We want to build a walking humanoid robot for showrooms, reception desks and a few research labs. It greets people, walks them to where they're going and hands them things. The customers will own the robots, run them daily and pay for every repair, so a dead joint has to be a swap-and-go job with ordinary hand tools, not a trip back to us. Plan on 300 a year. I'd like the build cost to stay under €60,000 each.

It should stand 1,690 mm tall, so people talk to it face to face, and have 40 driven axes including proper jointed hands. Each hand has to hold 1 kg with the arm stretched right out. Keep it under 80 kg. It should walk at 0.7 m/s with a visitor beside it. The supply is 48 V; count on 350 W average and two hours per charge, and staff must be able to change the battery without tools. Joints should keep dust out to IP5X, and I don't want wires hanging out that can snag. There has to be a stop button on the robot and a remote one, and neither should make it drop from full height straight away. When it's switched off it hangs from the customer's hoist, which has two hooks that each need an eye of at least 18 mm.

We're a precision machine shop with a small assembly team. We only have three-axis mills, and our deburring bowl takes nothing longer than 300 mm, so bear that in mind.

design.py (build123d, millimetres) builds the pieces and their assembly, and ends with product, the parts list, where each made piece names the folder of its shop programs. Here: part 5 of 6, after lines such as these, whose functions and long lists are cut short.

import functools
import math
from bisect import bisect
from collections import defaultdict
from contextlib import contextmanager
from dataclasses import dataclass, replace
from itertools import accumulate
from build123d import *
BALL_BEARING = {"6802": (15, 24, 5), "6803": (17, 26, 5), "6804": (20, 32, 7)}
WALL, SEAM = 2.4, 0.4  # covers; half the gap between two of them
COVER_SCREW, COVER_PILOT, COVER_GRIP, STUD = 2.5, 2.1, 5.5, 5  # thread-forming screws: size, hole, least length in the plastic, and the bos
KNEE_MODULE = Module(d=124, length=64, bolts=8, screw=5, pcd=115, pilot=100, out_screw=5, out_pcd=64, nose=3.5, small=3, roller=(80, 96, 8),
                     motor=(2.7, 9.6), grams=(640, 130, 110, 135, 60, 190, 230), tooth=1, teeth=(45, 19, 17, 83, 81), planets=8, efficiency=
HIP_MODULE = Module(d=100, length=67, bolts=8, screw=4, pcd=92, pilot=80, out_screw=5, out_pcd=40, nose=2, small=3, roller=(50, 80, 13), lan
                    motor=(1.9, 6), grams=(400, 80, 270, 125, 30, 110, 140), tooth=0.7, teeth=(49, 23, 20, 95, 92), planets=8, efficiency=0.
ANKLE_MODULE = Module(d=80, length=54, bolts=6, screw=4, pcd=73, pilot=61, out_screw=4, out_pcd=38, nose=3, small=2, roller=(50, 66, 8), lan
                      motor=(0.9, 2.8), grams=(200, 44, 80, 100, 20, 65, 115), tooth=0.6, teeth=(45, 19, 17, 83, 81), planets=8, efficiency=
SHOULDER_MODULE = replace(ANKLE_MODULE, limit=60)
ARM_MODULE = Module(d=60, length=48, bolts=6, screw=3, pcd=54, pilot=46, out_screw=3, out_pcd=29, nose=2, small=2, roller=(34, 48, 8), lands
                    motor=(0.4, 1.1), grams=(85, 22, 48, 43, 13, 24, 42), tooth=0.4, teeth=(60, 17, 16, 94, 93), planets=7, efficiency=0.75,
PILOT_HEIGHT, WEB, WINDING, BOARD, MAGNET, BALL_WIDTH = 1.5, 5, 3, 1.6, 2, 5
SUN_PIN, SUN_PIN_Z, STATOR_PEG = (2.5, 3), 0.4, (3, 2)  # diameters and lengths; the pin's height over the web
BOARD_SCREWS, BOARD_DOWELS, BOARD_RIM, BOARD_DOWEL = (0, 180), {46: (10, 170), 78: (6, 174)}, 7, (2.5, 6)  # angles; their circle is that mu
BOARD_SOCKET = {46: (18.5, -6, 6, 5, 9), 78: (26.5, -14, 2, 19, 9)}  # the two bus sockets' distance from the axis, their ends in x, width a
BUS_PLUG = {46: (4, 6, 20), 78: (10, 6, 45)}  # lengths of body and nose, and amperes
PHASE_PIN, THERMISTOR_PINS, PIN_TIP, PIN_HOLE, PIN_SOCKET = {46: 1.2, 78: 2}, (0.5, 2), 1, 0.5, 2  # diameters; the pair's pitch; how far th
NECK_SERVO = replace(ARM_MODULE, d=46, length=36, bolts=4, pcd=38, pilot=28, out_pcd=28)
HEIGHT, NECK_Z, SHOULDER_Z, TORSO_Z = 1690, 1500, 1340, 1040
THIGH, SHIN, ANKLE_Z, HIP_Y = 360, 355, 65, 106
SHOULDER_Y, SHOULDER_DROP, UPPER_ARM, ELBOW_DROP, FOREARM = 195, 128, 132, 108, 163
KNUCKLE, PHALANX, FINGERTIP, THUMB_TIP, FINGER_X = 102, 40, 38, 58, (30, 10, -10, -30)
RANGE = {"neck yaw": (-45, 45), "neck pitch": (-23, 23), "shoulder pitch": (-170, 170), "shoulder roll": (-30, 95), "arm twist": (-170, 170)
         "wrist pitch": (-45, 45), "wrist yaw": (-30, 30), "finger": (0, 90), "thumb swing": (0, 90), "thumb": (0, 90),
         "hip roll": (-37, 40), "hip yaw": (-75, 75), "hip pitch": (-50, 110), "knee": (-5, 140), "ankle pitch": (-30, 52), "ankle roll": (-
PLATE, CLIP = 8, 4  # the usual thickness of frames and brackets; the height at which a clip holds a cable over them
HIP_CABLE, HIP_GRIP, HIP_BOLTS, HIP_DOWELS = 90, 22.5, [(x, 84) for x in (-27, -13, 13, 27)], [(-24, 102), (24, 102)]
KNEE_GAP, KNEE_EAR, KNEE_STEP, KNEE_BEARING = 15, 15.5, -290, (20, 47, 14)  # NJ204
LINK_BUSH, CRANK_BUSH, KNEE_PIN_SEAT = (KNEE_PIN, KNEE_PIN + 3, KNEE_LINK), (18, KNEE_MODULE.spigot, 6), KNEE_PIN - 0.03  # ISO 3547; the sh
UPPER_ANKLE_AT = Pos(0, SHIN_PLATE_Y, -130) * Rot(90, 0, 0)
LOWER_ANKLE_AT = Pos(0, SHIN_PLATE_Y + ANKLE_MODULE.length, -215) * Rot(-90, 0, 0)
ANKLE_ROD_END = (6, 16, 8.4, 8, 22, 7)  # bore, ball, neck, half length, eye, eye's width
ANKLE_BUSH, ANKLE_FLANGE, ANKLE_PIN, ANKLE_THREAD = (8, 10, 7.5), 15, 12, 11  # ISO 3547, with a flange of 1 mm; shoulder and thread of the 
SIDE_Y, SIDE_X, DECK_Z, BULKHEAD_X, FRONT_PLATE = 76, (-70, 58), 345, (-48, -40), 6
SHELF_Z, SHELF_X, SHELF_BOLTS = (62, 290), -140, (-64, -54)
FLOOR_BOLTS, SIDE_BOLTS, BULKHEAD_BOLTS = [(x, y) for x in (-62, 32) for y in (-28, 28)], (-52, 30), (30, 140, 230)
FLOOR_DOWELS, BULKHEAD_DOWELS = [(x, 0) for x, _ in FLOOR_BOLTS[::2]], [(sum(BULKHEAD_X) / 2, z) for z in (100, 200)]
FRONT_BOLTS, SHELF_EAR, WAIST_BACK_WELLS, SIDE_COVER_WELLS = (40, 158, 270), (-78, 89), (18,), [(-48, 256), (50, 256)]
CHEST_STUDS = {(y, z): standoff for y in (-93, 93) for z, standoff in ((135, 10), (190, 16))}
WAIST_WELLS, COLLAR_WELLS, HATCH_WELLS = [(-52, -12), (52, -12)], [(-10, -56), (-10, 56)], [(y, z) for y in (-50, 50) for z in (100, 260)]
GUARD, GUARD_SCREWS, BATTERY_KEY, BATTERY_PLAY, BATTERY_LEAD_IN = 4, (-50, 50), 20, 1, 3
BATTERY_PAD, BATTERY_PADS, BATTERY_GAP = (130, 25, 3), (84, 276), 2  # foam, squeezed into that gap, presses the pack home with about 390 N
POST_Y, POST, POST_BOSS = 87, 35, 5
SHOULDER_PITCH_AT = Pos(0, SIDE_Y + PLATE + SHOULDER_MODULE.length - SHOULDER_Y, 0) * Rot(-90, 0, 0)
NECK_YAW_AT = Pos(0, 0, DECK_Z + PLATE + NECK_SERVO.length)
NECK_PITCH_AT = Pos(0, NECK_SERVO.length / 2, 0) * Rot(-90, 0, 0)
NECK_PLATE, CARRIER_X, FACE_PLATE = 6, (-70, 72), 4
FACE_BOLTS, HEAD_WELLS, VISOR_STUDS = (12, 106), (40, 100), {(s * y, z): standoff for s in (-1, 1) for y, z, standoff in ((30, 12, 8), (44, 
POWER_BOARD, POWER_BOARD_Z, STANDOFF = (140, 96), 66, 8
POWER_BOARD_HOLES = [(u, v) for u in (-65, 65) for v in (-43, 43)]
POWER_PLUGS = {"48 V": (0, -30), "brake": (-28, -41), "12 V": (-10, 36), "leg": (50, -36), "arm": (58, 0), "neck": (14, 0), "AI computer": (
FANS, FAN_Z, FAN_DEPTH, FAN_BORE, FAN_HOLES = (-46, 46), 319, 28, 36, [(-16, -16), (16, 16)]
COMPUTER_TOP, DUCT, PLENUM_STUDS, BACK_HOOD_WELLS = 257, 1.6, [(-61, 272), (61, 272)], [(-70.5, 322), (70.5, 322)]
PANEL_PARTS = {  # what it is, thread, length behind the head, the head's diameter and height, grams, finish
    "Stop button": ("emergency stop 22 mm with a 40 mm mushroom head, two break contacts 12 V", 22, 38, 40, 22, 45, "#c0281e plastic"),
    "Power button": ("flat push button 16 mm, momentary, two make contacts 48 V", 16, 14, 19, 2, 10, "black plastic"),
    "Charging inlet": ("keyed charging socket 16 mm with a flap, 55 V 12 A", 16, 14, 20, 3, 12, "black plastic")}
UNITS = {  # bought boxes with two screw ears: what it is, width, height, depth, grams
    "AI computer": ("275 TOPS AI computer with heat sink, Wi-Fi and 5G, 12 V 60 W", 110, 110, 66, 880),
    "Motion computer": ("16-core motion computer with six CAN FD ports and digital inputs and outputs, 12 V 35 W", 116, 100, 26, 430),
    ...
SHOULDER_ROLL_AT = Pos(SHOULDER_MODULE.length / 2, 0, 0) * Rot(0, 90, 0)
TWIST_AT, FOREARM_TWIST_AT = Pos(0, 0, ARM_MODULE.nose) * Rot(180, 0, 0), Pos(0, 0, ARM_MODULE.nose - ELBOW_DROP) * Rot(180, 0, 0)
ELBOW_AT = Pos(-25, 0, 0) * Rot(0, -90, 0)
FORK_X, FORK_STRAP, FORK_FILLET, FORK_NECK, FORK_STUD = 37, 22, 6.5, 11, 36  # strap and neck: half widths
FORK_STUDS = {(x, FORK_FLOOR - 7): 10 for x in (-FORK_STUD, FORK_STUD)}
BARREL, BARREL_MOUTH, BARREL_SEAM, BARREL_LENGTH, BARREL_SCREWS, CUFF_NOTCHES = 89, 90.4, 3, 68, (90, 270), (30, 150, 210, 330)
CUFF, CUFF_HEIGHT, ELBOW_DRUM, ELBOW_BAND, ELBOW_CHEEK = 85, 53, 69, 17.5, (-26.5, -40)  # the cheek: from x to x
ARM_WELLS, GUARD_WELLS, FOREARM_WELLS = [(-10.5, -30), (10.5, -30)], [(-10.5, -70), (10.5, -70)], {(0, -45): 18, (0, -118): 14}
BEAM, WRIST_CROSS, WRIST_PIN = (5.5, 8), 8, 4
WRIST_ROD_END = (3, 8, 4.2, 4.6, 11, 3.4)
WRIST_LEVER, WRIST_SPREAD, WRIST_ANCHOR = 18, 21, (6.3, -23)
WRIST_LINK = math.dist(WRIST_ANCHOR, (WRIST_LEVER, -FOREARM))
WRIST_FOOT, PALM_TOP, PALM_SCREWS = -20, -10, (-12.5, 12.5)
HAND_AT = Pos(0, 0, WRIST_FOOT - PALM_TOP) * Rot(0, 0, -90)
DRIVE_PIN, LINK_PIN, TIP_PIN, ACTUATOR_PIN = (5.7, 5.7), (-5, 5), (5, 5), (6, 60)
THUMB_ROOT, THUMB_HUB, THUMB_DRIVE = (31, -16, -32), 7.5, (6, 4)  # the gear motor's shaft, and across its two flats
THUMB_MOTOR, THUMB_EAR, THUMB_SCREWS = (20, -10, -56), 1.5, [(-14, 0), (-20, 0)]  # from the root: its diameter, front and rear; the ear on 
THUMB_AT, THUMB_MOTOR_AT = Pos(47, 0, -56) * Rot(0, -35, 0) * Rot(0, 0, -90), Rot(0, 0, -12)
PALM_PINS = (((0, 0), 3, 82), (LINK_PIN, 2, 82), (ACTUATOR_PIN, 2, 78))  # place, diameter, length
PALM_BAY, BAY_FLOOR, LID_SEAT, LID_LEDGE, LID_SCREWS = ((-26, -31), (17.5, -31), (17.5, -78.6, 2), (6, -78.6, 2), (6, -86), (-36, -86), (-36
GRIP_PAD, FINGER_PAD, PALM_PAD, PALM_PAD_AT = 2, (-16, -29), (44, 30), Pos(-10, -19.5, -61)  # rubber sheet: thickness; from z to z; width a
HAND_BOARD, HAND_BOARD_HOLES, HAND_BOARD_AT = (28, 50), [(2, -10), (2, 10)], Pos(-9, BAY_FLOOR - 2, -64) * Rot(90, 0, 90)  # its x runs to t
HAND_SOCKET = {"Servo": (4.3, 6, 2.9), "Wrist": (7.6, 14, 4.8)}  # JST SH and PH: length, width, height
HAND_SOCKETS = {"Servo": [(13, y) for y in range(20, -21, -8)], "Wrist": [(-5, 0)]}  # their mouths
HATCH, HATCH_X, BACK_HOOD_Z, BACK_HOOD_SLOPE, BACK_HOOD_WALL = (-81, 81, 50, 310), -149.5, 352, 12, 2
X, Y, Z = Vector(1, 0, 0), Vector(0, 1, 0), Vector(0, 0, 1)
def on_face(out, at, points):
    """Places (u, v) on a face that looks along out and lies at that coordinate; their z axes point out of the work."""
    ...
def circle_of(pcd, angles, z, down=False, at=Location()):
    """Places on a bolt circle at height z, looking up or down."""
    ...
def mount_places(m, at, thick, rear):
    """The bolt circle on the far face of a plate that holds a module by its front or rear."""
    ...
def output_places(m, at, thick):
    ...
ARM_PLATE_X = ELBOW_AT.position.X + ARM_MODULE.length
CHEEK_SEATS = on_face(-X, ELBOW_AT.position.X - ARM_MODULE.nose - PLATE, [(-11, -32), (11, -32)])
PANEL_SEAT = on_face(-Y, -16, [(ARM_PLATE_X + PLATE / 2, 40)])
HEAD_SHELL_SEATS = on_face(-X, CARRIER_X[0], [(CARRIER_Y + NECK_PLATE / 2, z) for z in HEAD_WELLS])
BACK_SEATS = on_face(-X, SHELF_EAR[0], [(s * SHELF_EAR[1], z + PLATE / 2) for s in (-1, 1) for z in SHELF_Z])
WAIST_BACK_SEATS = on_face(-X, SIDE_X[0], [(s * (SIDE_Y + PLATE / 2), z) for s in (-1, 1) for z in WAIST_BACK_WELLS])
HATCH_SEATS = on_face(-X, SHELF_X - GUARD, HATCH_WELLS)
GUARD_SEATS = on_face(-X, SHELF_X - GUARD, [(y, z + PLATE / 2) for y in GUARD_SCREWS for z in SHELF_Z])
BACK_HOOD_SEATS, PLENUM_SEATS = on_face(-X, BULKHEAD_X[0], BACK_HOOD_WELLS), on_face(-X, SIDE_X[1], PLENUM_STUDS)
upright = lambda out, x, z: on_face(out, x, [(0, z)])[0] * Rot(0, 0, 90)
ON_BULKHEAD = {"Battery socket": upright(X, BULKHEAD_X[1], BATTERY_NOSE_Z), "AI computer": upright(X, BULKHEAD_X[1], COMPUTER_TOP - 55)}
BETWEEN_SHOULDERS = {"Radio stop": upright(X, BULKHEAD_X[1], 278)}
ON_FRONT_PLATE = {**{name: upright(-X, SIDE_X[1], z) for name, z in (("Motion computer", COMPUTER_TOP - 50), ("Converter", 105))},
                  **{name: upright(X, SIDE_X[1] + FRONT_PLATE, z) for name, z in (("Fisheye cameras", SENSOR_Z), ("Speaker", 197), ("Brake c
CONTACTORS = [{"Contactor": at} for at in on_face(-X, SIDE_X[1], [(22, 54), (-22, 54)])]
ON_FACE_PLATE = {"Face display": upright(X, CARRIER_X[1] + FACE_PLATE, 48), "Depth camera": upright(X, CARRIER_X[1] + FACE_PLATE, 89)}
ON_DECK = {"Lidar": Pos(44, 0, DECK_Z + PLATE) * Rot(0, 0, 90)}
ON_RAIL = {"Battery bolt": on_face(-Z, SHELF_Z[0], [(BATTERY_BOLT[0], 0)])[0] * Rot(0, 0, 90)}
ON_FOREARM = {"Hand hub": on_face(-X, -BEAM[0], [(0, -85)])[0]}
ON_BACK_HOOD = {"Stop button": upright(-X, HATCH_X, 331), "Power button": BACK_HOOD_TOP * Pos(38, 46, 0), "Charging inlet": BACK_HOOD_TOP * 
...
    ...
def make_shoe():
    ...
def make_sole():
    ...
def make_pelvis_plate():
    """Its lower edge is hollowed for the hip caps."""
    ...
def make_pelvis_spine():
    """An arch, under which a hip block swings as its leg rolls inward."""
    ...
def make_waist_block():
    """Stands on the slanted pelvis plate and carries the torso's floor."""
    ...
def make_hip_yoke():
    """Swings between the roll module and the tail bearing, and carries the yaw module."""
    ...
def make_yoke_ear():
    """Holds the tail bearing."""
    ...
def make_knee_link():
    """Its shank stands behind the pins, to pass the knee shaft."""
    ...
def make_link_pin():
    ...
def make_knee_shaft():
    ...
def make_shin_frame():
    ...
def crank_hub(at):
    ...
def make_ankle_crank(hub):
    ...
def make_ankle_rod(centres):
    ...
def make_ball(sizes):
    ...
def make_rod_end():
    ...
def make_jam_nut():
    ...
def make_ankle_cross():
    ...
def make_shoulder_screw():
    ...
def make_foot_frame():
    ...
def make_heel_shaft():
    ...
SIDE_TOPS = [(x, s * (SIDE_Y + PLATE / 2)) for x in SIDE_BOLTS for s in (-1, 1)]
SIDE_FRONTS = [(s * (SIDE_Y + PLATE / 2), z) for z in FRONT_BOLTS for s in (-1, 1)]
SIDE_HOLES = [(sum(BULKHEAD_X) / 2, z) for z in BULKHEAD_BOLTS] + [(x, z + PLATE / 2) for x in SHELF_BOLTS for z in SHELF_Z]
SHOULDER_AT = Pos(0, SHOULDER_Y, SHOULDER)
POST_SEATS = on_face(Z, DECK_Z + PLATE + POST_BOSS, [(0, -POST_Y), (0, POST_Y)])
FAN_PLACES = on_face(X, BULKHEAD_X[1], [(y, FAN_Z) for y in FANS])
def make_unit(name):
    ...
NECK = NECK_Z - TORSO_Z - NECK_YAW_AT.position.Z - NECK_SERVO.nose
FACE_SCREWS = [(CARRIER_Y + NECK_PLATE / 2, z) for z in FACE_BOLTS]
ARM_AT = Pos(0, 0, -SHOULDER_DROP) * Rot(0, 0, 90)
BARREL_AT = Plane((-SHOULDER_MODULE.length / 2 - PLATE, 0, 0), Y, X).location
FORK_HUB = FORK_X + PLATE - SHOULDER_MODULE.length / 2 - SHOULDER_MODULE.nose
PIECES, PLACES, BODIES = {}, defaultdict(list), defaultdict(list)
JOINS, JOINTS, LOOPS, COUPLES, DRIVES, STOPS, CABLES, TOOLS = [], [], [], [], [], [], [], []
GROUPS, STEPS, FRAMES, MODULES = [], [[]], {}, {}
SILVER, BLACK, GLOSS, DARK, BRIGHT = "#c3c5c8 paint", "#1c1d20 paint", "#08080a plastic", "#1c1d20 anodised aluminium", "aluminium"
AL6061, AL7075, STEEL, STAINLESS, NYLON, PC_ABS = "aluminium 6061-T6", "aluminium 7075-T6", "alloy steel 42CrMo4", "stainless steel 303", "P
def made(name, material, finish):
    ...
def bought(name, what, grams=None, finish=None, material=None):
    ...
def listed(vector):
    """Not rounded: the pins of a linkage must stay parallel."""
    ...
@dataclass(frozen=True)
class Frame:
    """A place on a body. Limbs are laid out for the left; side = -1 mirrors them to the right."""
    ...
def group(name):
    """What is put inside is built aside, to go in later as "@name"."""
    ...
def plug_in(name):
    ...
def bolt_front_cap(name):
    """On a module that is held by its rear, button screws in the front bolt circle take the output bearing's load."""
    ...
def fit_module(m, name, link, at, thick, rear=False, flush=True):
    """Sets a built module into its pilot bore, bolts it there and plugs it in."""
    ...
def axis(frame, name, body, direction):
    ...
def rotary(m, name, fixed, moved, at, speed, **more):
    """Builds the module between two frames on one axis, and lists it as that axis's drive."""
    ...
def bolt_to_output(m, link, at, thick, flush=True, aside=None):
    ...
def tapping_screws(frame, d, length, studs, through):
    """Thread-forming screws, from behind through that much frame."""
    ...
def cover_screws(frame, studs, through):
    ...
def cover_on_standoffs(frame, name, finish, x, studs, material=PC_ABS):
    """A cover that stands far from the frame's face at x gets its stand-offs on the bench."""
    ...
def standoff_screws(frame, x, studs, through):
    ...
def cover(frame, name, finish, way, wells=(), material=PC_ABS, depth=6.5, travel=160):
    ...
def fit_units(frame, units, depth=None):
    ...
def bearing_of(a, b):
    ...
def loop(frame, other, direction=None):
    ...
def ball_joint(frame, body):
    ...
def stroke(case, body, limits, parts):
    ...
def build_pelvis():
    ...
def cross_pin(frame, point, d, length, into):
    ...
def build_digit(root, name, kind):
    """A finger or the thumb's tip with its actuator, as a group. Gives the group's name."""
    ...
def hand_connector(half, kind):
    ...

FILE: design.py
def build_hand(wrist):
    hand = wrist * HAND_AT
    knuckles, root = hand * Pos(0, 0, -KNUCKLE), hand * Pos(*THUMB_ROOT)
    fingers = [build_digit(knuckles * Pos(x, 0, 0), name, "finger") for x, name in zip(FINGER_X, FINGERS)]
    thumb = axis(root, "thumb swing", "thumb", -Z)
    tip = build_digit(thumb * THUMB_AT, "thumb bend", "thumb")
    with group(thumb.body):
        base = thumb.put(made("Thumb", NYLON, "black plastic"))
        (thumb * THUMB_AT).step([tip], -Z, 80)
        cross_pin(thumb * THUMB_AT, (0, 0), 3, 26, base)
        cross_pin(thumb * THUMB_AT, ACTUATOR_PIN, 2, 20, base)
    board = hand * HAND_BOARD_AT
    sockets = [(kind, board * Pos(*mouth, BOARD)) for kind, mouths in HAND_SOCKETS.items() for mouth in mouths]
    with group(hand.handed("hand board")):
        bare = board.put(made("Hand board", "FR4", "green plastic"))
        for kind, at in sockets:
            at.put(hand_connector("socket", kind), Z, 20, solder=bare)
    with group(hand.body):
        palm = hand.put(made(hand.handed("Palm"), NYLON, "black plastic"))
        thumb.step([f"@{thumb.body}"], X, 40)
        motor = [(root * THUMB_MOTOR_AT).copy(THUMB_CASE), thumb.copy(THUMB_SHAFT)]
        root.step(motor, -Z, 70)
        cover_screws(root * THUMB_MOTOR_AT, on_face(Z, THUMB_MOTOR[2] + THUMB_EAR, THUMB_SCREWS), THUMB_EAR)
        JOINS.append([motor[1], base, "press"])  # the shaft is a push fit, and its flats carry the torque
        (root * Pos(0, 0, 19) * Rot(0, 180, 0)).put("Knurled pin 3x14", -Z, 24, press=palm)
        for finger in fingers:
            hand.step([finger], -Z, 80)
        for point, d, length in PALM_PINS:  # each is fed on from finger to finger
            cross_pin(knuckles, point, d, length, palm)
        board.step([hand.handed("@hand board")], Z, 30)
        cover_screws(board, on_face(-Z, 0, HAND_BOARD_HOLES), BOARD)
        for kind, at in sockets:
            at.put(hand_connector("plug", kind), [(0.8 * HAND_SOCKET[kind][0], 0, 0), (0, 0, 30)])
        lid = hand.put(made(hand.handed("Palm lid"), NYLON, "black plastic"), -Y, 30)
        (hand * PALM_PAD_AT).put(made("Palm pad", "rubber EPDM", "black rubber"), -Y, 20, glue=lid)
        cover_screws(hand, on_face(Y, LID_SEAT, LID_SCREWS), BOARD)
        hand.put(made(hand.handed("Hand back"), NYLON, SILVER), Y, 20, glue=palm)
        yoke = wrist.put(made("Wrist yoke", AL7075, DARK), Z, 20)
        tapping_screws(wrist, 2.9, 13, on_face(-Z, WRIST_FOOT, [(0, y) for y in PALM_SCREWS]), 5)
    DRIVES.append({"joint": hand.handed("thumb swing"), "by": motor, "rated": 0.4, "peak": 0.8, "speed": 90})
    TOOLS.append({"on": palm, "at": listed(hand.point(0, -30, -90)), "payload_kg": 1})
    return yoke


def build_forearm(forearm):
    cross = axis(forearm * Pos(0, 0, -FOREARM), "wrist pitch", "wrist cross", Y)
    wrist = axis(cross, "wrist yaw", "hand", X)
    frame = forearm.put(made("Forearm frame", AL7075, DARK), -Z, 30)
    for side in (-1, 1):
        forearm.screws([at for at in output_places(ARM_MODULE, TWIST_AT, PLATE) if side * at.position.Y > 0], ARM_MODULE.out_screw, PLATE, flush=False, aside=Y * side)
    fit_units(forearm, ON_FOREARM)
    cross.put(made("Wrist cross", "phosphor bronze", "nickel"), -Z, 20)
    (forearm * Pos(0, -12, -FOREARM) * Rot(-90, 0, 0)).pivot(WRIST_PIN, 24, frame)
    yoke = build_hand(wrist)
    wrist.step([f"@{wrist.body}"], -Z, 30)
    for s in (-1, 1):
        (wrist * Pos(s * 2.3, 0, 0) * Rot(0, s * 90, 0)).pivot(WRIST_PIN - 1, 10, yoke)
    # Both actuators drive both axes and share their stroke between them; the torques are those of the straight wrist
    for s, name, other in ((-1, "wrist pitch", "wrist yaw"), (1, "wrist yaw", "wrist pitch")):
        balls = [forearm * Pos(WRIST_ANCHOR[0], s * WRIST_SPREAD, WRIST_ANCHOR[1]), wrist * Pos(WRIST_LEVER, s * WRIST_SPREAD, 0)]
        case = ball_joint(balls[0] * Rot(0, -90 - bearing_of(WRIST_ANCHOR, (WRIST_LEVER, -FOREARM)), 0), forearm.handed(f"{'front' if s < 0 else 'rear'} wrist actuator"))
        rod = case.on(f"{case.body} rod") * Pos(0, 0, -WRIST_LINK)
        parts = [case.copy(WRIST_CASE), rod.copy(WRIST_ROD)]
        forearm.step(parts + [ball.copy(WRIST_BALL) for ball in balls], Y * s, 30)
        for ball in balls:
            ball.screws(on_face(Y * s, s * WRIST_ROD_END[3], [(0, 0)]), 3, 2 * WRIST_ROD_END[3], flush=False)
        stroke(case, rod.body, (-14, 14), parts)
        loop(rod, wrist)
        DRIVES.append({"joint": forearm.handed(name), "with": forearm.handed(other), "by": parts, "rated": 4, "peak": 8, "speed": 180})
    outer = cover_on_standoffs(forearm, "Forearm outer shell", SILVER, BEAM[0], FOREARM_WELLS)
    cover(forearm, "Forearm inner shell", SILVER, -X)
    standoff_screws(forearm, BEAM[0], FOREARM_WELLS, 2 * BEAM[0] + WALL)
    for turn in (-90, 90):
        (forearm * Rot(0, 0, turn)).put(made("Forearm pad", "TPU", "black rubber"), X, 20, glue=outer)


def build_arm(root):
    shoulder = axis(root, "shoulder pitch", "shoulder", -Y)
    fork = axis(shoulder, "shoulder roll", "shoulder fork", X)
    top = fork * ARM_AT
    arm = axis(top, "arm twist", "upper arm", -Z)
    low = arm * Pos(0, 0, -UPPER_ARM)
    elbow = axis(low, "elbow", "elbow bracket", -X)
    cuff = elbow * Pos(0, 0, -ELBOW_DROP)
    forearm = axis(cuff, "forearm twist", "forearm", -Z)
    with group(elbow.body):
        elbow.put(made("Elbow bracket", AL7075, DARK))
        fit_module(ARM_MODULE, rotary(ARM_MODULE, "forearm twist", cuff, forearm, TWIST_AT, 540), elbow, FOREARM_TWIST_AT, PLATE, rear=True, flush=False)
        sleeve = (elbow * FOREARM_TWIST_AT).put(made("Cuff", PC_ABS, SILVER), Z, 70)
        elbow.screws(circle_of(ARM_MODULE.pcd, BARREL_SCREWS, WALL, at=FOREARM_TWIST_AT), 3, WALL + ARM_MODULE.cap, flush=False)
        (cuff * Pos(0, 0, ARM_MODULE.nose + CUFF_HEIGHT)).put(made("Elbow band", PC_ABS, BLACK), Z, 90, glue=sleeve)
    with group(arm.body):
        fork.clip(4, X, FORK_X + PLATE, (0, -32), fork.put(made("Shoulder fork", AL7075, DARK)))
        fit_module(ARM_MODULE, rotary(ARM_MODULE, "arm twist", top, arm, TWIST_AT, 540), top, TWIST_AT, PLATE, rear=True, flush=False)
        arm.clip(4, X, ARM_PLATE_X + PLATE, (0, -50), arm.put(made("Upper arm frame", AL7075, DARK), -Z, 30))
        bolt_to_output(ARM_MODULE, arm, TWIST_AT, PLATE, flush=False)
        fit_module(ARM_MODULE, rotary(ARM_MODULE, "elbow", low, elbow, ELBOW_AT, 540), low, ELBOW_AT, PLATE, rear=True)
        elbow.step([f"@{elbow.body}"], -X, 80)
        bolt_to_output(ARM_MODULE, elbow, ELBOW_AT, PLATE)
        cover(elbow, "Elbow cheek", BLACK, -X, CHEEK_SEATS, travel=40)
        cover(low, arm.handed("Elbow panel"), BLACK, -Y, PANEL_SEAT, travel=60)
        cover(arm, arm.handed("Arm shell"), SILVER, X)
        cover(arm, arm.handed("Arm inner shell"), SILVER, -X)
        cover(arm, arm.handed("Elbow guard"), BLACK, -X)
        cover_screws(arm, on_face(X, ARM_PLATE_X + PLATE, ARM_WELLS + GUARD_WELLS), PLATE + WALL)
        build_forearm(forearm)
    barrel, pitch = shoulder * BARREL_AT, rotary(SHOULDER_MODULE, "shoulder pitch", root, shoulder, SHOULDER_PITCH_AT, 540)
    with group(barrel.handed("barrel")):
        cap = barrel.put(made("Barrel cap", PC_ABS, BLACK))
        tube = barrel.put(made("Shoulder barrel", PC_ABS, SILVER), Z, 20, glue=cap)
    with group(shoulder.body):
        shoulder.step([f"@{pitch}"], Y)
        bolt_front_cap(pitch)
        shoulder.put(made("Shoulder bracket", AL7075, DARK), Y, 30)
        bolt_to_output(SHOULDER_MODULE, shoulder, SHOULDER_PITCH_AT, PLATE, flush=False)
        fit_module(SHOULDER_MODULE, rotary(SHOULDER_MODULE, "shoulder roll", shoulder, fork, SHOULDER_ROLL_AT, 540), shoulder, SHOULDER_ROLL_AT, PLATE, rear=True)
        barrel.step([barrel.handed("@barrel")], -Z, 90)
        shoulder.screws(circle_of(SHOULDER_MODULE.pcd, BARREL_SCREWS, -WALL, True, BARREL_AT), 3, WALL, flush=False, depth=6.5)
        (barrel * Pos(0, 0, BARREL_LENGTH)).put(made("Barrel ring", PC_ABS, BLACK), Z, 20, glue=tube)
        fork.step([f"@{arm.body}"], X, 120)
        bolt_to_output(SHOULDER_MODULE, fork, SHOULDER_ROLL_AT, FORK_HUB)
        shells = fork * Rot(0, 0, 90)
        shells.put(made(shells.handed("Shoulder inner shell"), PC_ABS, SILVER), -X, 60)
        cover_on_standoffs(shells, shells.handed("Shoulder outer shell"), SILVER, FORK_NECK, FORK_STUDS)
        standoff_screws(shells, FORK_NECK, FORK_STUDS, 2 * FORK_NECK + WALL)
    root.step([f"@{shoulder.body}"], Y, 100)
    root.screws(mount_places(SHOULDER_MODULE, SHOULDER_PITCH_AT, PLATE, True), SHOULDER_MODULE.screw, PLATE + SHOULDER_MODULE.cover, aside=X)
    plug_in(pitch)


# ---------------------------------------------------------------- torso and head
def build_torso():
    sides = [Frame("trunk", TORSO.at, side) for side in (1, -1)]
    with group("front plate"):
        TORSO.put(made("Front plate", AL6061, DARK))
        for units in (ON_FRONT_PLATE, *CONTACTORS):
            fit_units(TORSO, units)
        microphones = bought("Microphone array", "array of four MEMS microphones with a gasket, USB 5 V", 4, "dark grey plastic")
        (TORSO * ON_FRONT_PLATE["Fisheye cameras"] * Pos(0, 0, UNITS["Fisheye cameras"][3])).put(microphones, Z, 20, glue="Fisheye cameras-1")
        TORSO.put(made("Plenum", NYLON, "black plastic"), -X, 60)
        cover_screws(TORSO, PLENUM_SEATS, FRONT_PLATE)
    with group("back hood"):
        TORSO.put(made("Back hood", NYLON, BLACK))
        for name, at in ON_BACK_HOOD.items():
            what, m, length, _, _, grams, finish = PANEL_PARTS[name]
            (TORSO * at).put(bought(name, what, grams, finish), Z, length + 10)
            nut = (TORSO * at * Pos(0, 0, -BACK_HOOD_WALL)).copy(bought(f"Panel nut M{m}", f"thin panel nut M{m}x1", finish="nickel", material="brass C360"))
            TORSO.step([nut], [Axis(at).direction * (1 - length), X * 100])
    with group("hatch"):
        guard = TORSO.put(made("Battery guard", AL6061, DARK))
        for z in BATTERY_PADS:
            (TORSO * upright(X, SHELF_X, z)).put(bought("Battery pad", "self-adhesive microcellular PU foam {}x{}x{}, 60 kPa at a third".format(*BATTERY_PAD), 3, "black rubber", "foam"), Z, 20, glue=guard)
        cover(TORSO, "Battery hatch", BLACK, -X, HATCH_SEATS, depth=GUARD + 0.5)
    with group("torso"):
        bulkhead = TORSO.put(made("Bulkhead", AL6061, DARK))
        for side in sides:
            side.dowels(on_face(Y, SIDE_Y, BULKHEAD_DOWELS), 4, bulkhead)
        fit_units(TORSO, ON_BULKHEAD)
        TORSO.fasten(bought("Board spacer", "nylon spacer 3.2x6x8", finish="white plastic", material="PA6"), [POWER_AT * Pos(*hole) for hole in POWER_BOARD_HOLES], 20)
        (TORSO * POWER_AT * Pos(0, 0, STANDOFF)).put(made("Power board", "FR4", "green plastic"), Z, 30)
        TORSO.screws([POWER_AT * Pos(*hole, STANDOFF + BOARD) for hole in POWER_BOARD_HOLES], 3, STANDOFF + BOARD, flush=False, depth=PLATE)
        for side in sides:
            side.put(made(side.handed("Torso side"), AL6061, DARK), Y, 40)
            if side.side > 0:
                for z, turn in zip(SHELF_Z, (0, 180)):
                    (TORSO * Pos(0, 0, z + PLATE / 2) * Rot(turn, 0, 0)).put(made("Battery rail", AL6061, DARK), -X, 40)
            side.screws(on_face(Y, SIDE_Y + PLATE, SIDE_HOLES), 4, PLATE)
        fit_units(TORSO, ON_RAIL, PLATE - 2)
        TORSO.put(made("Torso floor", AL6061, DARK), -Z, 20)
        TORSO.screws(on_face(-Z, 0, SIDE_TOPS), 4, PLATE)
    TORSO.step(["@torso"], Z, 40)
    TORSO.screws(on_face(Z, PLATE, FLOOR_BOLTS), 6, PLATE, flush=False, travel=DECK_Z + 40)
    for side in sides:
        cover(side, side.handed("Side cover"), BLACK, Y, on_face(Y, SIDE_Y + PLATE, SIDE_COVER_WELLS))
        build_arm(side * SHOULDER_AT)
    fit_units(TORSO, BETWEEN_SHOULDERS)
    for at in FAN_PLACES:
        (TORSO * at).put(bought("Fan", f"fan 40x40x{FAN_DEPTH} 12 V 4 W, 10 l/s free, 250 Pa", 45, "black plastic"), Z, 20)
        TORSO.screws([at * Pos(*hole, FAN_DEPTH) for hole in FAN_HOLES], 3, FAN_DEPTH, flush=False, depth=PLATE)
    for side in sides:
        side.clip(4, -Y, SIDE_Y, (0, 131), side.handed("Torso side") + "-1")
    TORSO.step(["@front plate"], X, 80)
    TORSO.screws(on_face(X, SIDE_X[1] + FRONT_PLATE, SIDE_FRONTS), 4, FRONT_PLATE, flush=False)
    build_head()
    cover(TORSO, "Waist front", BLACK, X, on_face(X, SIDE_X[1] + FRONT_PLATE, WAIST_WELLS))
    cover(TORSO, "Waist back", BLACK, -X, WAIST_BACK_SEATS)
    chest = cover_on_standoffs(TORSO, "Chest shell", SILVER, SIDE_X[1] + FRONT_PLATE, CHEST_STUDS)
    TORSO.put(made("Sensor window", "resin", GLOSS), X, 40, glue=chest)
    standoff_screws(TORSO, SIDE_X[1] + FRONT_PLATE, CHEST_STUDS, FRONT_PLATE)
    cover(TORSO, "Back shell", SILVER, -X, BACK_SEATS, depth=4.5)
    TORSO.step(["@back hood"], -X, 120)
    TORSO.screws([at * Pos(0, 0, WALL) for at in BACK_HOOD_SEATS], 3, WALL, flush=False)
    TORSO.put(bought("Battery", "lithium-ion battery pack 48 V 18.3 Ah with protection board on CAN, switched output with hold input, 80 A fuse and thermistor", 5800, "dark grey plastic"), -X, 120)
    TORSO.step(["@hatch"], -X, 120)
    TORSO.fasten(bought("Thumb screw", "captive knurled thumb screw DIN 464 M4x12", 8, "blackened steel", "steel"), GUARD_SEATS, 25)


def neck_servo(name, fixed, moved, at, thick):
    parts = [(fixed * at).copy(SERVO_CASE), (moved * at).copy(SERVO_OUTPUT)]
    (fixed * at).step(parts, Z, 40)
    fixed.screws(mount_places(NECK_SERVO, at, thick, True), NECK_SERVO.screw, thick)
    DRIVES.append({"joint": name, "by": parts, "rated": 3, "peak": 8, "speed": 240})


def build_head():
    neck = TORSO.hinge("neck yaw", "neck", Z, RANGE["neck yaw"])
    top = neck * Pos(0, 0, NECK_Z - TORSO_Z)
    head = top.hinge("neck pitch", "head", Y, RANGE["neck pitch"])  # a turned head nods less, to keep the chin off the collar
    with group("deck"):
        TORSO.put(made("Torso deck", AL6061, DARK))
        neck_servo("neck yaw", TORSO, neck, NECK_YAW_AT, PLATE)
        fit_units(TORSO, ON_DECK)
    TORSO.step(["@deck"], Z, 30)
    TORSO.screws(on_face(Z, DECK_Z + PLATE, SIDE_TOPS), 4, PLATE)
    TORSO.fasten(made("Lifting post", STEEL, "blackened steel"), POST_SEATS, 20)
    cover(TORSO, "Collar", "#1c1d20 plastic", Z, on_face(Z, DECK_Z + PLATE, COLLAR_WELLS), "PC")
    TORSO.fasten(bought("Lifting eye", "eye bolt DIN 580 M8", 50, "zinc steel", "steel"), [at * Pos(0, 0, POST) * Rot(0, 0, 60) for at in POST_SEATS], 20)
    (top * Pos(0, 0, -NECK)).put(made("Neck bracket", AL6061, DARK), Z, 30)
    bolt_to_output(NECK_SERVO, neck, NECK_YAW_AT, NECK_PLATE, flush=False)
    neck_servo("neck pitch", top, head, NECK_PITCH_AT, NECK_PLATE)
    head.put(made("Head carrier", AL6061, DARK), Y, 30)
    bolt_to_output(NECK_SERVO, head, NECK_PITCH_AT, NECK_PLATE)
    head.put(made("Face plate", AL6061, DARK), X, 20)
    head.screws(on_face(X, CARRIER_X[1] + FACE_PLATE, FACE_SCREWS), 3, FACE_PLATE, flush=False)
    fit_units(head, ON_FACE_PLATE, FACE_PLATE)
    cover_on_standoffs(head, "Visor", GLOSS, CARRIER_X[1] + FACE_PLATE, VISOR_STUDS, "PC")
    standoff_screws(head, CARRIER_X[1] + FACE_PLATE, VISOR_STUDS, FACE_PLATE)
    cover(head, "Head shell", GLOSS, -X, HEAD_SHELL_SEATS)


def unit(what, finish, **parts):
    """The pieces of one bought unit, with their grams."""
    return [bought(name.replace("_", " ").capitalize(), what, grams, finish) for name, grams in parts.items()]


FINGERS = ("index finger", "middle finger", "ring finger", "little finger")
SHOULDER_SCREW = bought("Shoulder screw", "shoulder screw ISO 7379 8x12 M6", 12, "blackened steel", "steel")
KNEE_INNER, KNEE_OUTER = unit("cylindrical roller bearing NJ204 20x47x14, greased, with sealing washers", "steel", knee_bearing_inner=35, knee_bearing_outer=75)
ROD_END, ROD_END_BALL = unit("rod end M8 female, bore 6, 32 degree swivel", "steel", rod_end=22, rod_end_ball=12)
WRIST_CASE, WRIST_ROD, WRIST_BALL = unit("lead screw servo actuator 12 V with RS-485 driver, four-core plug lead and ball ends, 28 mm stroke, 120 N rated, 240 N peak", "steel", wrist_actuator_case=62, wrist_actuator_rod=12, wrist_actuator_ball=1.5)
FINGER_CASE, FINGER_ROD = unit("micro lead screw servo actuator 12 V with RS-485 driver, four-core plug lead and force sensor, 12 mm stroke, 70 N rated, 140 N peak", "steel", finger_actuator_case=15, finger_actuator_rod=3)
THUMB_CASE, THUMB_SHAFT = unit("servo gear motor 20x46 12 V: flat brushless motor of 3.2 mN m, four-stage steel planetary gear 256:1 at 60%, 0.4 N m rated, 0.8 N m peak; "
                               "with RS-485 driver, four-core plug lead, encoder, mounting ear and two-flat shaft 6x4", "blackened steel", thumb_motor_case=66, thumb_motor_shaft=3)
SERVO_CASE, SERVO_OUTPUT = unit("servo actuator 46 mm 48 V with 50:1 strain wave gear, encoder and CAN driver, 3 N m rated, 8 N m peak", DARK, neck_servo_case=190, neck_servo_output=30)
TORSO = Frame("trunk", Pos(0, 0, TORSO_Z))
build_pelvis()
build_torso()


# ---------------------------------------------------------------- cables
# Rails. 48 V, 80 A, 200 A for a second: battery -> battery socket -> two contactors in series -> power board, with a fuse for each leg (40 A), each arm (15 A) and the neck with the battery's bolt (5 A); in each shin a splitter fuses
#   each ankle driver again (15 A). So every 45 A plug lies behind 40 A and every 20 A plug behind 15 A; fuses and plugs both pass 2.5 times their rating for a second.
#   The ETFE cores are 10 mm2 from the battery (80 A fuse), 4 mm2 down to the shins and 1.5 mm2 to the ankles, in the arms and from the charging inlet. Braking energy goes back into the battery, or into the brake chopper if that is full or cut off.
#   12 V, 25 A: battery socket -> converter -> power board -> fans, radio stop and both computers, which feed lidar and speaker. 5 V, 3 A: the computers' USB ports -> cameras, microphones, display, inertial unit.
#   12 V, 5 A in each forearm, with RS-485: arm bus -> hand hub -> both wrist actuators, and the hand board (4 A), where each of the six finger and thumb servos has a fuse and a plug.
# Motors. Each joint module's stator and thermistor plug into the driver board in it, which also reads both encoders: 19 A peak on the small board, 45 A on the large one. One bus runs down each limb from driver to driver,
#   through the cable tubes: hip roll, yaw, pitch, knee, ankle splitter; shoulder pitch, roll, twist, elbow, forearm twist. It is two loose cores, with the CAN pair wound round them; a braided sleeve covers them
#   where they pass a frame. The lower ankle's spare plug holds the leg's terminator, and the upper one's is blank. The neck servos have a bus of their own. There are no brakes: each driver shorts its motor's windings when the supply fails.
# On and off. A pack is dead as it goes in. One contact of the power button wakes it, and the motion computer then holds its output on by the hold line. The other contact tells that computer of a press: it crouches the robot,
#   shuts both computers down and lets the line go. The pack reports charge, heat and a coming cut-off on its own CAN bus, to the same end. The charging inlet takes a 500 W charger's 10.4 A to the pack's own charging poles.
# Stop. The radio stop is a safety relay on unswitched 12 V, from ahead of the contactors. The button's two contacts and the receiver are only its inputs. Either makes the motion computer crouch at once; the relay feeds
#   both contactors for a second more, then drops them, and the computers stay on. The transmitter's reset key closes them again only if both mirror contacts show them open.
def cable(d, *runs, aside=0):
    """A cable through runs of (frame, point, point, ...), or that far beside them."""
    stops = [(run[0].body, run[0].point(*p)) for run in runs for p in run[1:]]
    legs = [b[1] - a[1] for a, b in zip(stops, stops[1:])]
    ways = [(a / a.length ** 2 + b / b.length ** 2).normalized() for a, b in zip(legs[:1] + legs, legs + legs[-1:])]
    start = min((Vector(runs[0][0].way(v)) for v in (X, Y)), key=lambda v: abs(v.dot(ways[0])))
    _, *sides = accumulate(ways, lambda side, way: (side - way * side.dot(way)).normalized(), initial=start)
    CABLES.append({"d": d, "finish": "black rubber", "through": [[body, listed(p + side * aside), listed(way)] for (body, p), way, side in zip(stops, ways, sides)]})


def twin(d, *runs):
    """Two leads side by side, there and back."""
    for aside in (-d / 2, d / 2):
        cable(d, *runs, aside=aside)


def socket(name, side, *over):
    """The run into one of a driver's two bus plugs, over points (x, y, height behind the board)."""
    m, case, _ = MODULES[name]
    reach, _, x1, _, high = BOARD_SOCKET[m.board]
    body, y = BUS_PLUG[m.board][0], side * reach
    last = [(x1 + body + 8, y, high - 1.6), (x1 + body, y, high - 3)] if m.board > 60 else [(0, y, high + body / 2)]
    return case, *[(u, v, m.z_cover - h) for u, v, h in (*over, *last)]


def leaving(name, side, *over):
    """The same run the other way."""
    case, *points = socket(name, side, *over[::-1])
    return case, *points[::-1]


def to_tube(name, side):
    """The points from a plug into the module's cable tube."""
    if MODULES[name][0].board > 60:
        return (30, 22.5 * side, 7.6), (34, 13 * side, 8), (30, 4 * side, 8.2), (20, 0, 8.4), (7, 0, 8.6), (-0.2, 0, 5.8), (-2, 0, -1), (0, 0, -20)
    return (0, 12 * side, 11.5), (0, 3.5 * side, 8.5), (0, 0, 0), (0, 0, -14)


def onward(name, side):
    """The run out of a driver's plug and forward through the module's cable tube."""
    m, _, out = MODULES[name]
    return leaving(name, side, *to_tube(name, side)), (out, (0, 0, -8), (0, 0, m.nose))


def terminal(name):
    """The run out of a plug on the power board."""
    x, (y, z) = BULKHEAD_X[1] + STANDOFF + BOARD, POWER_PLUGS[name]
    return (x, y, POWER_BOARD_Z + z), (x + 16, y, POWER_BOARD_Z + z)


def wire_leg(trunk):
    n = trunk.handed
    yoke, hip, thigh, shin = (FRAMES[n(body)] for body in ("hip yoke", "hip", "thigh", "shin"))
    knee, upper = n("knee crank"), n("upper ankle crank")
    twin(3, (trunk, *terminal("leg"), (-3, 51, 19), (-5, 51, 4), (-18, 50, -6), (-32, 52, -9), (-40, 61, -14)), socket(n("hip roll"), -1, (35, -35, 8), (29, -29, 8.6)))
    twin(3, *onward(n("hip roll"), 1), (yoke, (62, 0, 2), (56, 0, 12), (56, 0, 26), (52, 0, 35), (44, 3, 39)), socket(n("hip yaw"), -1, (36, -13, 14), (30, -23, 10)))
    twin(3, *onward(n("hip yaw"), 1), (hip, (0, 0, 104), (3, 0, 94), (10, -2, 91), (13, -10, 90.5), (5, -24, HIP_CABLE), (0, -38, HIP_CABLE), (0, -52, HIP_CABLE), (0, -79, HIP_CABLE), (0, -85.5, 87), (0, -87.6, 80), (0, -87.6, 68), (0, -87.6, 53)),
         socket(n("hip pitch"), -1, (-30, -31, 10), (-20, -33, 9.8), (-8, -40, 9.5), (8, -42, 9.5), (22, -39, 9.5), (31, -33, 9.5), (28, -27.5, 8.5)))
    twin(3, *onward(n("hip pitch"), 1), (MODULES[knee][1], (0, 0, -4)), socket(knee, -1, *to_tube(knee, -1)[::-1]))
    twin(3, leaving(knee, 1, (28, 30, 7.2), (31, 38, 7.2), (26, 62, 6.5)), (thigh, (-14, 78, -90), (0, 47, -190), (0, 35, -270), (0, 34.5, KNEE_STEP), (0, 34.5, -305), (6, 35, -345)),
         (shin, (5, 34.5, -20), (9, 30, -46), (11, 25, -60), (11, 24, -67)))
    twin(2, (shin, (3, 30, -77), (0.5, 32.6, -83), (0, 33, -89), (0, 33, -95), (0, 33.2, -99)), socket(upper, 1))
    twin(2, (shin, (22, 30, -77), (23, 32.6, -84), (25, 33, -100), (26, 33, -130), (20, 33.5, -154), (4, 35, -165), (-10, 34, -170), (-18, 24, -172.5), (-18, 12, -172.5), (-18, -22, -172.5), (-18, -32, -173), (-12, -35.5, -182), (-3, -34.5, -190)),
         socket(n("lower ankle crank"), -1))


def wire_arm(trunk):
    n = trunk.handed
    shoulder, fork, arm, elbow, forearm = (FRAMES[n(body)] for body in ("shoulder", "shoulder fork", "upper arm", "elbow bracket", "forearm"))
    twin(2, (trunk, *terminal("arm"), (-3, 69, 96), (0, 72, 118), (0, 72, 131), (0, 72, 146), (0, 70, 250)), socket(n("shoulder pitch"), 1, (0, 30, 14)))
    twin(2, *onward(n("shoulder pitch"), -1), (shoulder, (-2, -46, 0), (-9, -42.8, 0), (-17, -42.5, 0), (-23.5, -42, 5), (-25, -42, 12), (-32, -42, 15), (-37.5, -39, 14), (-38, -28, 6)), socket(n("shoulder roll"), -1))
    twin(2, *onward(n("shoulder roll"), 1), (fork, (42, 0, -2), (49, 0, -12), (49, 0, -32), (49, 3, -42), (49, 19, -52), (42, 26, -57), (28, 21, -62), (12, 18, -63.5), (3, 18.5, -65.5)), socket(n("arm twist"), 1))
    twin(2, *onward(n("arm twist"), -1), (arm, (1, 0, -10), (10, 0, -19), (28, 0, -20), (35, 0, -27), (35, 0, -40), (35, 0, -60), (35, 0, -85), (35, -15, -108), (33, -18.5, -121)), socket(n("elbow"), -1))
    twin(2, *onward(n("elbow"), 1), (elbow, (-32, 0, -5), (-32, 0, -20), (-31, 0, -39), (-27, 1, -46), (-17, 10, -46.5), (-9, 17, -48.5)), socket(n("forearm twist"), -1))
    twin(2, *onward(n("forearm twist"), 1), (forearm, (0, 0, -7), (-4, 0, -12.5), (-12, 3, -18), (-14, 10, -45), (-13.5, 4.5, -60), (-12.5, 4.5, -67)))


def wire_hand(trunk):
    """Every cable here has four cores: 12 V, its return and the RS-485 pair."""
    forearm, wrist, thumb = (FRAMES[trunk.handed(body)] for body in ("forearm", "hand", "thumb"))
    hand, top = wrist * HAND_AT, ACTUATOR_PIN[1] - KNUCKLE + 3

    def plug(kind, k):
        x, y = HAND_SOCKETS[kind][k]
        return hand * HAND_BOARD_AT, *[(x + out, y, BOARD + HAND_SOCKET[kind][2] / 2 + rise) for out, rise in ((4.5, 0.4), (2, 0))]

    for s in (-1, 1):
        cable(2.4, (forearm, (-10, 7 * s, -75), (-9, 15 * s, -72), (1.8, 20 * s, -66)))
    cable(3, (forearm, (-12, 4.5, -103), (-13, 5.5, -110), (-14, 10, -125), (-17, 2, -148), (-21, 0, -163)), (hand, (7, -16, 0), (8.5, -10, -6), (8.5, -9, -16), (8.5, -9, -28), (4, -12, -41), (-5, -12.5, -51), (-8.7, -11, -58)), plug("Wrist", 0))
    across = ([(-30, -1.5, -34.8), (-29.5, -6, -41)], [(-11, -2, -35), (-15.5, -6, -41.5)], [(4, 0, -34), (-8, -5.5, -38.5)], [(23, 2, -34), (8, -3.5, -35.5), (-2, -7, -41)])
    for k, (x, way) in enumerate(zip(FINGER_X[::-1], across)):
        cable(1.6, (hand, (x, 6, top), (x, 5, -36), *way), plug("Servo", k))
    cable(1.6, (thumb * THUMB_AT, (0, 6, 63), (0, 6, 66)), (thumb, (9.5, 0, 8), (5, 3.5, 9.5)), (hand, (28, -10.3, -22.6), (21, -10, -25), (15, -9.5, -33), (6, -7.5, -40)), plug("Servo", 4))
    cable(1.6, (hand, (23.5, -8.4, -73), (17, -8.4, -72), (10, -11, -67), (3, -10, -56), (1.5, -10, -48), (4, -9, -43.5), (8.5, -8, -43.2)), plug("Servo", 5))

def wire_trunk():
    neck, head = FRAMES["neck"], FRAMES["head"]
    for d, *points in (
            (7, (-22, 14, 132), (-2, 20, 127), (14, 31, 104), (22, 33, 86), (24, 33, 74)),  # battery socket to the first contactor
            (7, (24, 2, 60), (24, -2, 60)),  # on to the second
            (7, (-22, -22, 132), (0, -26, 120), (5, -28, 80), (0, -19, 46), (-14, -10, 37), (-30, -9, 36)),  # the return, battery socket to power board
            (7, (12, -8, 42), (-2, -1, 39), (-16, 8, 36.5), (-30, 9, 36)),  # second contactor to power board
            (4, (-22, -10, 132), (4, -12, 126), (22, -14, 110), (34, -14, 108)),  # battery socket to converter
            (4, (34, -22, 98), (10, -16, 100), *terminal("12 V")[::-1]),  # converter to power board
            (2, (-32, 0, 48), (-54, 0, 46), (-75, 0, 48)),  # the back of the power board to the battery's bolt, through the bulkhead's window
            (3, *terminal("AI computer"), (-8, -44, 124), (-6, -44, 147)),  # 12 V to the AI computer
            (4, *terminal("motion computer"), (24, 44, 120), (48, 44, 140), (50, 44, 157)),  # 12 V and the five CAN buses, motion computer
            (4, (-10, 55, 215), (0, 64, 215), (38, 70, 215), (50, 66, 215), (51, 58, 215)),  # Ethernet between the computers
            (2.5, *terminal("stop"), (-22, -67, 120), (-24, -69, 145), (-26, -69, 255), (-25, -58, 278), (-28, -42, 286), (-30, -30, 286)),  # unswitched 12 V and its return to the radio stop
            *[(2, (-111.5, y, 331), (-95, y, 330), (-56, y, 314), (-42, y, 313), (-32, y, 305), (-32, y, 296)) for y in (-4, 4)],  # a pair from each contact of the stop button to an input of the radio stop
            *[(d, (-109, 46 * s, 346), (-108, 40 * s, 342), (-106, 25 * s, 342), (-101, 18 * s, 334), (-84, 16 * s, 326), (-60, 12 * s, 315), (-40, 12 * s, 313), (-19, 19 * s, 304), (-16, 34 * s, 286), (-16, 62 * s, 262), (-14, 63 * s, 160),
               (-18, 52 * s, 138), (-30, 40 * s, 140), (-31, 30 * s, 138)) for d, s in ((2, 1), (4, -1))],  # power button and charging inlet to the battery socket
            (2, (-24, 20, 272), (-12, 44, 266), (-6, 61, 254), (20, 66, 242), (44, 66, 240), (51, 58, 240)),  # the stop's signal to the motion computer
            *[(3, (-24, 20 * s, 284), (-11, 50 * s, 274), (-3, 68 * s, 252), (10, 70 * s, 200), (18, 68 * s, 120), (22, 60 * s, 84), (25, 51 * s, 69), (26, 42 * s, 66)) for s in (-1, 1)],  # radio stop to each contactor: coil and mirror contact
            (2, (-112, 46, 346), (-111, 40, 342), (-109, 24, 342), (-103, 16, 331), (-84, 13, 322), (-60, 8, 311), (-40, 8, 310), (-21, 14, 302), (-13, 33, 281), (-10, 59, 260), (0, 63, 234), (40, 66, 229), (49, 64, 228), (51, 58, 228)),  # the power button's second contact to the motion computer
            (3, (-27, 30, 126), (-20, 40, 127), (6, 52, 136), (36, 64, 166), (49, 65, 180), (51, 58, 182)),  # the pack's CAN pair and hold line, battery socket to motion computer
            (3, (-10, 10, 257), (-14, 10, 300), (-34, 12, 336), (-36, 16, 356), (-20, 32, 360), (10, 29, 363), (24, 14, 364), (31, 11, 364)),  # lidar
            *[(2.5, (-8, -55, z), (0, -63, z), (36, -64, z + 6), (52, -63, 254), (53, -52, 262), (55, -40, 262), (64, -32, 258), *end)
              for z, end in ((232, [(74, -22, 246), (75, -20, 232)]), (226, [(84, -16, 240), (99, -8, 235), (102.5, -6, 227)]))],  # fisheye cameras and microphones
            (2.5, (-6, -30, 147), (10, -44, 110), (40, -40, 30), (56, -16, 15), (70, -12, 4), (74, -12, -25)),  # trunk depth camera
            (2, (50, 50, 157), (50, 52, 60), (46, 30, 18), (58, 14, 12), (62, 10, 2), (56, 8, -5), (48, 6, -7), (47, 6, -12))):  # inertial unit
        cable(d, (TORSO, *points))
    twin(3, (TORSO, *terminal("brake"), (20, -50, 40), (46, -57, 62), (64, -57, 66), (76, -48, 66), (77, -35, 66)))
    twin(1, (TORSO, *terminal("fans"), (-22, 67, 120), (-24, 69, 145), (-26, 69, 255), (-28, 67, 282), (-34, 56, 293), (-35, 52, FAN_Z - 20)))
    twin(1, (TORSO, (-25, 26, 325), (-24, 0, 318), (-25, -26, 325)))  # on to the second fan
    twin(1.2, (TORSO, (52, 30, COMPUTER_TOP), (54, 32, 262), (64, 38, 260), (74, 50, 240), (76, 52, 212)))  # speaker
    cable(3, (TORSO, *terminal("neck"), (-6, 46, 92), (-12, 60, 130), (-20, 68, 180), (-20, 66, 258), (-19, 36, 282), (-16, 16, 304), (-4, 4, 326), (0, 0, 340), (0, 0, DECK_Z + PLATE - PILOT_HEIGHT)))
    cable(2.5, (TORSO, (-23, 0, 376), (-28, 0, 382), (-27, 0, 398)), (neck, (-18, 0, 415), (-12, 0, 440.4)))
    for y, z, end in ((-8, 48, 76), (-14, 89, 76)):
        cable(2.5, (TORSO, (-14, y, 257), (-18, y, 300), (-34, y, 336), (-34, y, 360), (-25, y, 394)), (head, (-25, y, -30), (-29, y, 10), (0, y, z - 6), (56, y, z), (end, y, z)))


for hand_of_robot in (1, -1):
    for wire in (wire_leg, wire_arm, wire_hand):
        wire(Frame("trunk", TORSO.at, hand_of_robot))
wire_trunk()


def copies(name, part):
    """Every copy of a piece, in its place."""
    if part.threads:
        PIECES[name]["threads"] = part.threads
    return [Part(part.wrapped.Moved(place.wrapped)) for place in PLACES[name]]


def one(side, **angles):
    return {f"{name.replace('_', ' ')} {side}": angle for name, angle in angles.items()}


def grip(side, angle):
    return {f"{finger} {side}": angle for finger in FINGERS}


MOVES = [({"neck yaw": -30, **one("R", shoulder_pitch=55, shoulder_roll=35, arm_twist=-75, elbow=90, forearm_twist=85, thumb_bend=-32), **grip("R", -42)}, 1.2),
         ({"neck pitch": -10, **one("R", arm_twist=-40, wrist_yaw=22)}, 0.6),
         ({"neck yaw": 20, "neck pitch": 10, **one("R", arm_twist=-75, wrist_yaw=-22), **one("L", shoulder_pitch=35, shoulder_roll=14, arm_twist=-47, elbow=55, forearm_twist=47, wrist_pitch=-25, thumb_bend=-35)}, 0.8),
         ({**one("R", shoulder_pitch=15, shoulder_roll=14, arm_twist=-40, elbow=25, forearm_twist=15, wrist_yaw=0, wrist_pitch=15), **one("L", wrist_pitch=10, wrist_yaw=10, thumb_swing=45), **grip("L", 45)}, 0.8),
         ({"neck yaw": 0, "neck pitch": 0, **one("L", hip_pitch=50, knee=80, ankle_pitch=-22, ankle_roll=-6, hip_roll=8, hip_yaw=4, shoulder_pitch=-20, elbow=20)}, 0.9),
         (one("L", hip_pitch=0, knee=0, ankle_pitch=0, ankle_roll=0, hip_roll=0, hip_yaw=0, shoulder_pitch=0), 0.7),
         ({**one("R", hip_pitch=50, knee=80, ankle_pitch=20, ankle_roll=-6, hip_roll=8, hip_yaw=4, shoulder_pitch=-28), **one("L", shoulder_pitch=28)}, 0.9),
         ({**one("R", hip_pitch=0, knee=0, ankle_pitch=0, ankle_roll=0, hip_roll=0, hip_yaw=0, shoulder_pitch=0), **one("L", shoulder_pitch=0, thumb_swing=0), **grip("L", 0)}, 0.7)]
STANDING = {d["joint"]: 0 for d in DRIVES}
SHOW = list(accumulate([(STANDING, 0), *MOVES, (STANDING, 0.6)], lambda pose, move: ({**pose[0], **move[0]}, move[1])))[1:]

if __name__ == "__main__":
    assembly = Compound(children=[
        *copies("Pelvis plate", make_pelvis_plate()),  # Pelvis plate
        *copies("Dowel 6x16", make_dowel(6, 16)),  # Dowel 6x16
        *copies("Pelvis spine", make_pelvis_spine()),  # Pelvis spine
        *copies("Dowel 8x16", make_dowel(8, 16)),  # Dowel 8x16
        *copies("Screw M6x14", make_cap_screw(6, 14)),  # Screw M6x14
        *copies("Waist block", make_waist_block()),  # Waist block
        *copies("Inertial unit", make_unit("Inertial unit")),  # Inertial unit
        *copies("Screw M3x8", make_cap_screw(3, 8)),  # Screw M3x8
        *copies("Foot frame", make_foot_frame()),  # Foot frame
        *copies("Ankle bush", make_bush(*ANKLE_BUSH, ANKLE_FLANGE)),  # Ankle bush
        *copies("Ankle cross", make_ankle_cross()),  # Ankle cross
        *copies("Shoulder screw", make_shoulder_screw()),  # Shoulder screw
        *copies("Shoe", make_shoe()),  # Shoe
        *copies("Heel shaft", make_heel_shaft()),  # Heel shaft
        *copies("Cover screw 20", make_tapping_screw(COVER_SCREW, 20)),  # Cover screw 20
        *copies("Sole", make_sole()),  # Sole
        *copies("Rotor shaft 80", make_rotor_shaft(ANKLE_MODULE)),  # Rotor shaft 80
        *copies("Rotor 80", make_rotor(ANKLE_MODULE)),  # Rotor 80
        *copies("Bearing 6802 inner", make_bearing_ring(BALL_BEARING["6802"], False)),  # Bearing 6802 inner
        *copies("Bearing 6802 outer", make_bearing_ring(BALL_BEARING["6802"], True)),  # Bearing 6802 outer
        *copies("Hard pin 2.5x3", make_dowel(*SUN_PIN)),  # Hard pin 2.5x3
        *copies("Rotor encoder ring 15", make_ring(15, 20, MAGNET)),  # Rotor encoder ring 15
        *copies("Output flange 80", make_output_flange(ANKLE_MODULE)),  # Output flange 80
        *copies("Dowel 3x8", make_dowel(3, 8)),  # Dowel 3x8
        *copies("Spring pin 3x8", make_spring_pin(3, 8)),  # Spring pin 3x8
        *copies("Cable tube 80", make_cable_tube(ANKLE_MODULE)),  # Cable tube 80
        *copies("Inner shim 80", make_shim(ANKLE_MODULE, False)),  # Inner shim 80
        *copies("Crossed roller 80 inner", make_bearing_ring(ANKLE_MODULE.roller, False)),  # Crossed roller 80 inner
        *copies("Crossed roller 80 outer", make_bearing_ring(ANKLE_MODULE.roller, True)),  # Crossed roller 80 outer
        *copies("Output ring 80", make_output_ring(ANKLE_MODULE)),  # Output ring 80
        *copies("Screw M3x12", make_cap_screw(3, 12)),  # Screw M3x12
        *copies("Front cap 80", make_front_cap(ANKLE_MODULE)),  # Front cap 80
        *copies("Lip seal 80", make_ring(ANKLE_MODULE.collar, ANKLE_MODULE.seal, 2)),  # Lip seal 80
        *copies("Driver board 46", make_driver_board(46)),  # Driver board 46
        *copies("Bus socket 46", make_bus_socket(46)),  # Bus socket 46
        *copies("Phase socket 46", make_pin_socket(PHASE_PIN[46])),  # Phase socket 46
        *copies("Signal socket", make_pin_socket(*THERMISTOR_PINS)),  # Signal socket
        *copies("Rear cover 80", make_rear_cover(ANKLE_MODULE)),  # Rear cover 80
        *copies("Dowel 2.5x6", make_dowel(*BOARD_DOWEL)),  # Dowel 2.5x6
        *copies("Thermal pad 46", make_thermal_pad(46)),  # Thermal pad 46
        *copies("Screw M2x6", make_cap_screw(2, 6)),  # Screw M2x6
        *copies("Housing 80", make_housing(ANKLE_MODULE)),  # Housing 80
        *copies("Stator 80", make_stator(ANKLE_MODULE)),  # Stator 80
        *copies("Ring gear 80", make_ring_gear(ANKLE_MODULE)),  # Ring gear 80
        *copies("Sun gear 80", make_sun(ANKLE_MODULE)),  # Sun gear 80
        *copies("Planet carrier 80", make_carrier(ANKLE_MODULE)),  # Planet carrier 80
        *copies("Outer shim 80", make_shim(ANKLE_MODULE, True)),  # Outer shim 80
        *copies("Screw M2x5", make_cap_screw(2, 5)),  # Screw M2x5
        *copies("Output encoder ring 10", make_encoder_disc(ANKLE_MODULE)),  # Output encoder ring 10
        *copies("Cable bush 7", make_cable_bush(ANKLE_MODULE)),  # Cable bush 7
        *copies("Upper ankle rod", make_ankle_rod(SHIN + UPPER_ANKLE_AT.position.Z)),  # Upper ankle rod
        *copies("Jam nut", make_jam_nut()),  # Jam nut
        *copies("Rod end", make_rod_end()),  # Rod end
        *copies("Rod end ball", make_ball(ANKLE_ROD_END)),  # Rod end ball
        *copies("Lower ankle rod", make_ankle_rod(SHIN + LOWER_ANKLE_AT.position.Z)),  # Lower ankle rod
        *copies("Knee link", make_knee_link()),  # Knee link
        *copies("Link bush", make_bush(*LINK_BUSH)),  # Link bush
        *copies("Shin frame L", make_shin_frame()),  # Shin frame L
        *copies("Knee shaft", make_knee_shaft()),  # Knee shaft
        *copies("Link pin", make_link_pin()),  # Link pin
        *copies("Button screw M3x10", make_button_screw(3, 10)),  # Button screw M3x10
        *copies("Screw M4x14", make_cap_screw(4, 14)),  # Screw M4x14
        *copies("Bus plug 46", make_bus_plug(46)),  # Bus plug 46
        *copies("Upper ankle crank", make_ankle_crank(crank_hub(UPPER_ANKLE_AT))),  # Upper ankle crank
        *copies("Screw M4x12", make_cap_screw(4, 12)),  # Screw M4x12
        *copies("Button screw M4x10", make_button_screw(4, 10)),  # Button screw M4x10
        *copies("Lower ankle crank", make_ankle_crank(crank_hub(LOWER_ANKLE_AT))),  # Lower ankle crank
        *copies("Screw M4x10", make_cap_screw(4, 10)),  # Screw M4x10
        *copies("Ankle fuses", make_unit("Ankle fuses")),  # Ankle fuses
        *copies("Cable clip 4", make_cable_clip(4)),  # Cable clip 4
        *copies("Screw M6x22", make_cap_screw(6, 22)),  # Screw M6x22
        *copies("Screw M6x25", make_cap_screw(6, 25)),  # Screw M6x25
        *copies("Rotor shaft 100", make_rotor_shaft(HIP_MODULE)),  # Rotor shaft 100
        *copies("Rotor 100", make_rotor(HIP_MODULE)),  # Rotor 100
        *copies("Bearing 6803 inner", make_bearing_ring(BALL_BEARING["6803"], False)),  # Bearing 6803 inner
        *copies("Bearing 6803 outer", make_bearing_ring(BALL_BEARING["6803"], True)),  # Bearing 6803 outer
        *copies("Rotor encoder ring 17", make_ring(17, 22, MAGNET)),  # Rotor encoder ring 17
        *copies("Output flange 100", make_output_flange(HIP_MODULE)),  # Output flange 100
        *copies("Dowel 4x8", make_dowel(4, 8)),  # Dowel 4x8
        *copies("Spring pin 4x8", make_spring_pin(4, 8)),  # Spring pin 4x8
        *copies("Cable tube 100", make_cable_tube(HIP_MODULE)),  # Cable tube 100
        *copies("Inner shim 100", make_shim(HIP_MODULE, False)),  # Inner shim 100
        *copies("Crossed roller 100 inner", make_bearing_ring(HIP_MODULE.roller, False)),  # Crossed roller 100 inner
        *copies("Crossed roller 100 outer", make_bearing_ring(HIP_MODULE.roller, True)),  # Crossed roller 100 outer
        *copies("Output ring 100", make_output_ring(HIP_MODULE)),  # Output ring 100
        *copies("Screw M4x16", make_cap_screw(4, 16)),  # Screw M4x16
        *copies("Front cap 100", make_front_cap(HIP_MODULE)),  # Front cap 100
        *copies("Lip seal 100", make_ring(HIP_MODULE.collar, HIP_MODULE.seal, 2)),  # Lip seal 100
        *copies("Driver board 78", make_driver_board(78)),  # Driver board 78
        *copies("Bus socket 78", make_bus_socket(78)),  # Bus socket 78
        *copies("Phase socket 78", make_pin_socket(PHASE_PIN[78])),  # Phase socket 78
        *copies("Rear cover 100", make_rear_cover(HIP_MODULE)),  # Rear cover 100
        *copies("Thermal pad 78", make_thermal_pad(78)),  # Thermal pad 78
        *copies("Housing 100", make_housing(HIP_MODULE)),  # Housing 100
        *copies("Stator 100", make_stator(HIP_MODULE)),  # Stator 100
        *copies("Ring gear 100", make_ring_gear(HIP_MODULE)),  # Ring gear 100
        *copies("Sun gear 100", make_sun(HIP_MODULE)),  # Sun gear 100
        *copies("Planet carrier 100", make_carrier(HIP_MODULE)),  # Planet carrier 100
        *copies("Outer shim 100", make_shim(HIP_MODULE, True)),  # Outer shim 100
        *copies("Screw M3x6", make_cap_screw(3, 6)),  # Screw M3x6
        *copies("Output encoder ring 12", make_encoder_disc(HIP_MODULE)),  # Output encoder ring 12
        *copies("Cable bush 9", make_cable_bush(HIP_MODULE)),  # Cable bush 9
        *copies("Screw M4x18", make_cap_screw(4, 18)),  # Screw M4x18
        *copies("Bus plug 78", make_bus_plug(78)),  # Bus plug 78
        *copies("Hip yoke", make_hip_yoke()),  # Hip yoke
        *copies("Dowel 4x12", make_dowel(4, 12)),  # Dowel 4x12
        *copies("Screw M5x22", make_cap_screw(5, 22)),  # Screw M5x22
        *copies("Button screw M4x6", make_button_screw(4, 6)),  # Button screw M4x6
        *copies("Yoke ear", make_yoke_ear()),  # Yoke ear
        *copies("Roll cap", make_roll_cap()),  # Roll cap
        *copies("Yaw cap", make_yaw_cap()),  # Yaw cap
        *copies("Rotor shaft 124", make_rotor_shaft(KNEE_MODULE)),  # Rotor shaft 124
        *copies("Rotor 124", make_rotor(KNEE_MODULE)),  # Rotor 124
        *copies("Output flange 124", make_output_flange(KNEE_MODULE)),  # Output flange 124
        *copies("Cable tube 124", make_cable_tube(KNEE_MODULE)),  # Cable tube 124
        *copies("Inner shim 124", make_shim(KNEE_MODULE, False)),  # Inner shim 124
        *copies("Crossed roller 124 inner", make_bearing_ring(KNEE_MODULE.roller, False)),  # Crossed roller 124 inner
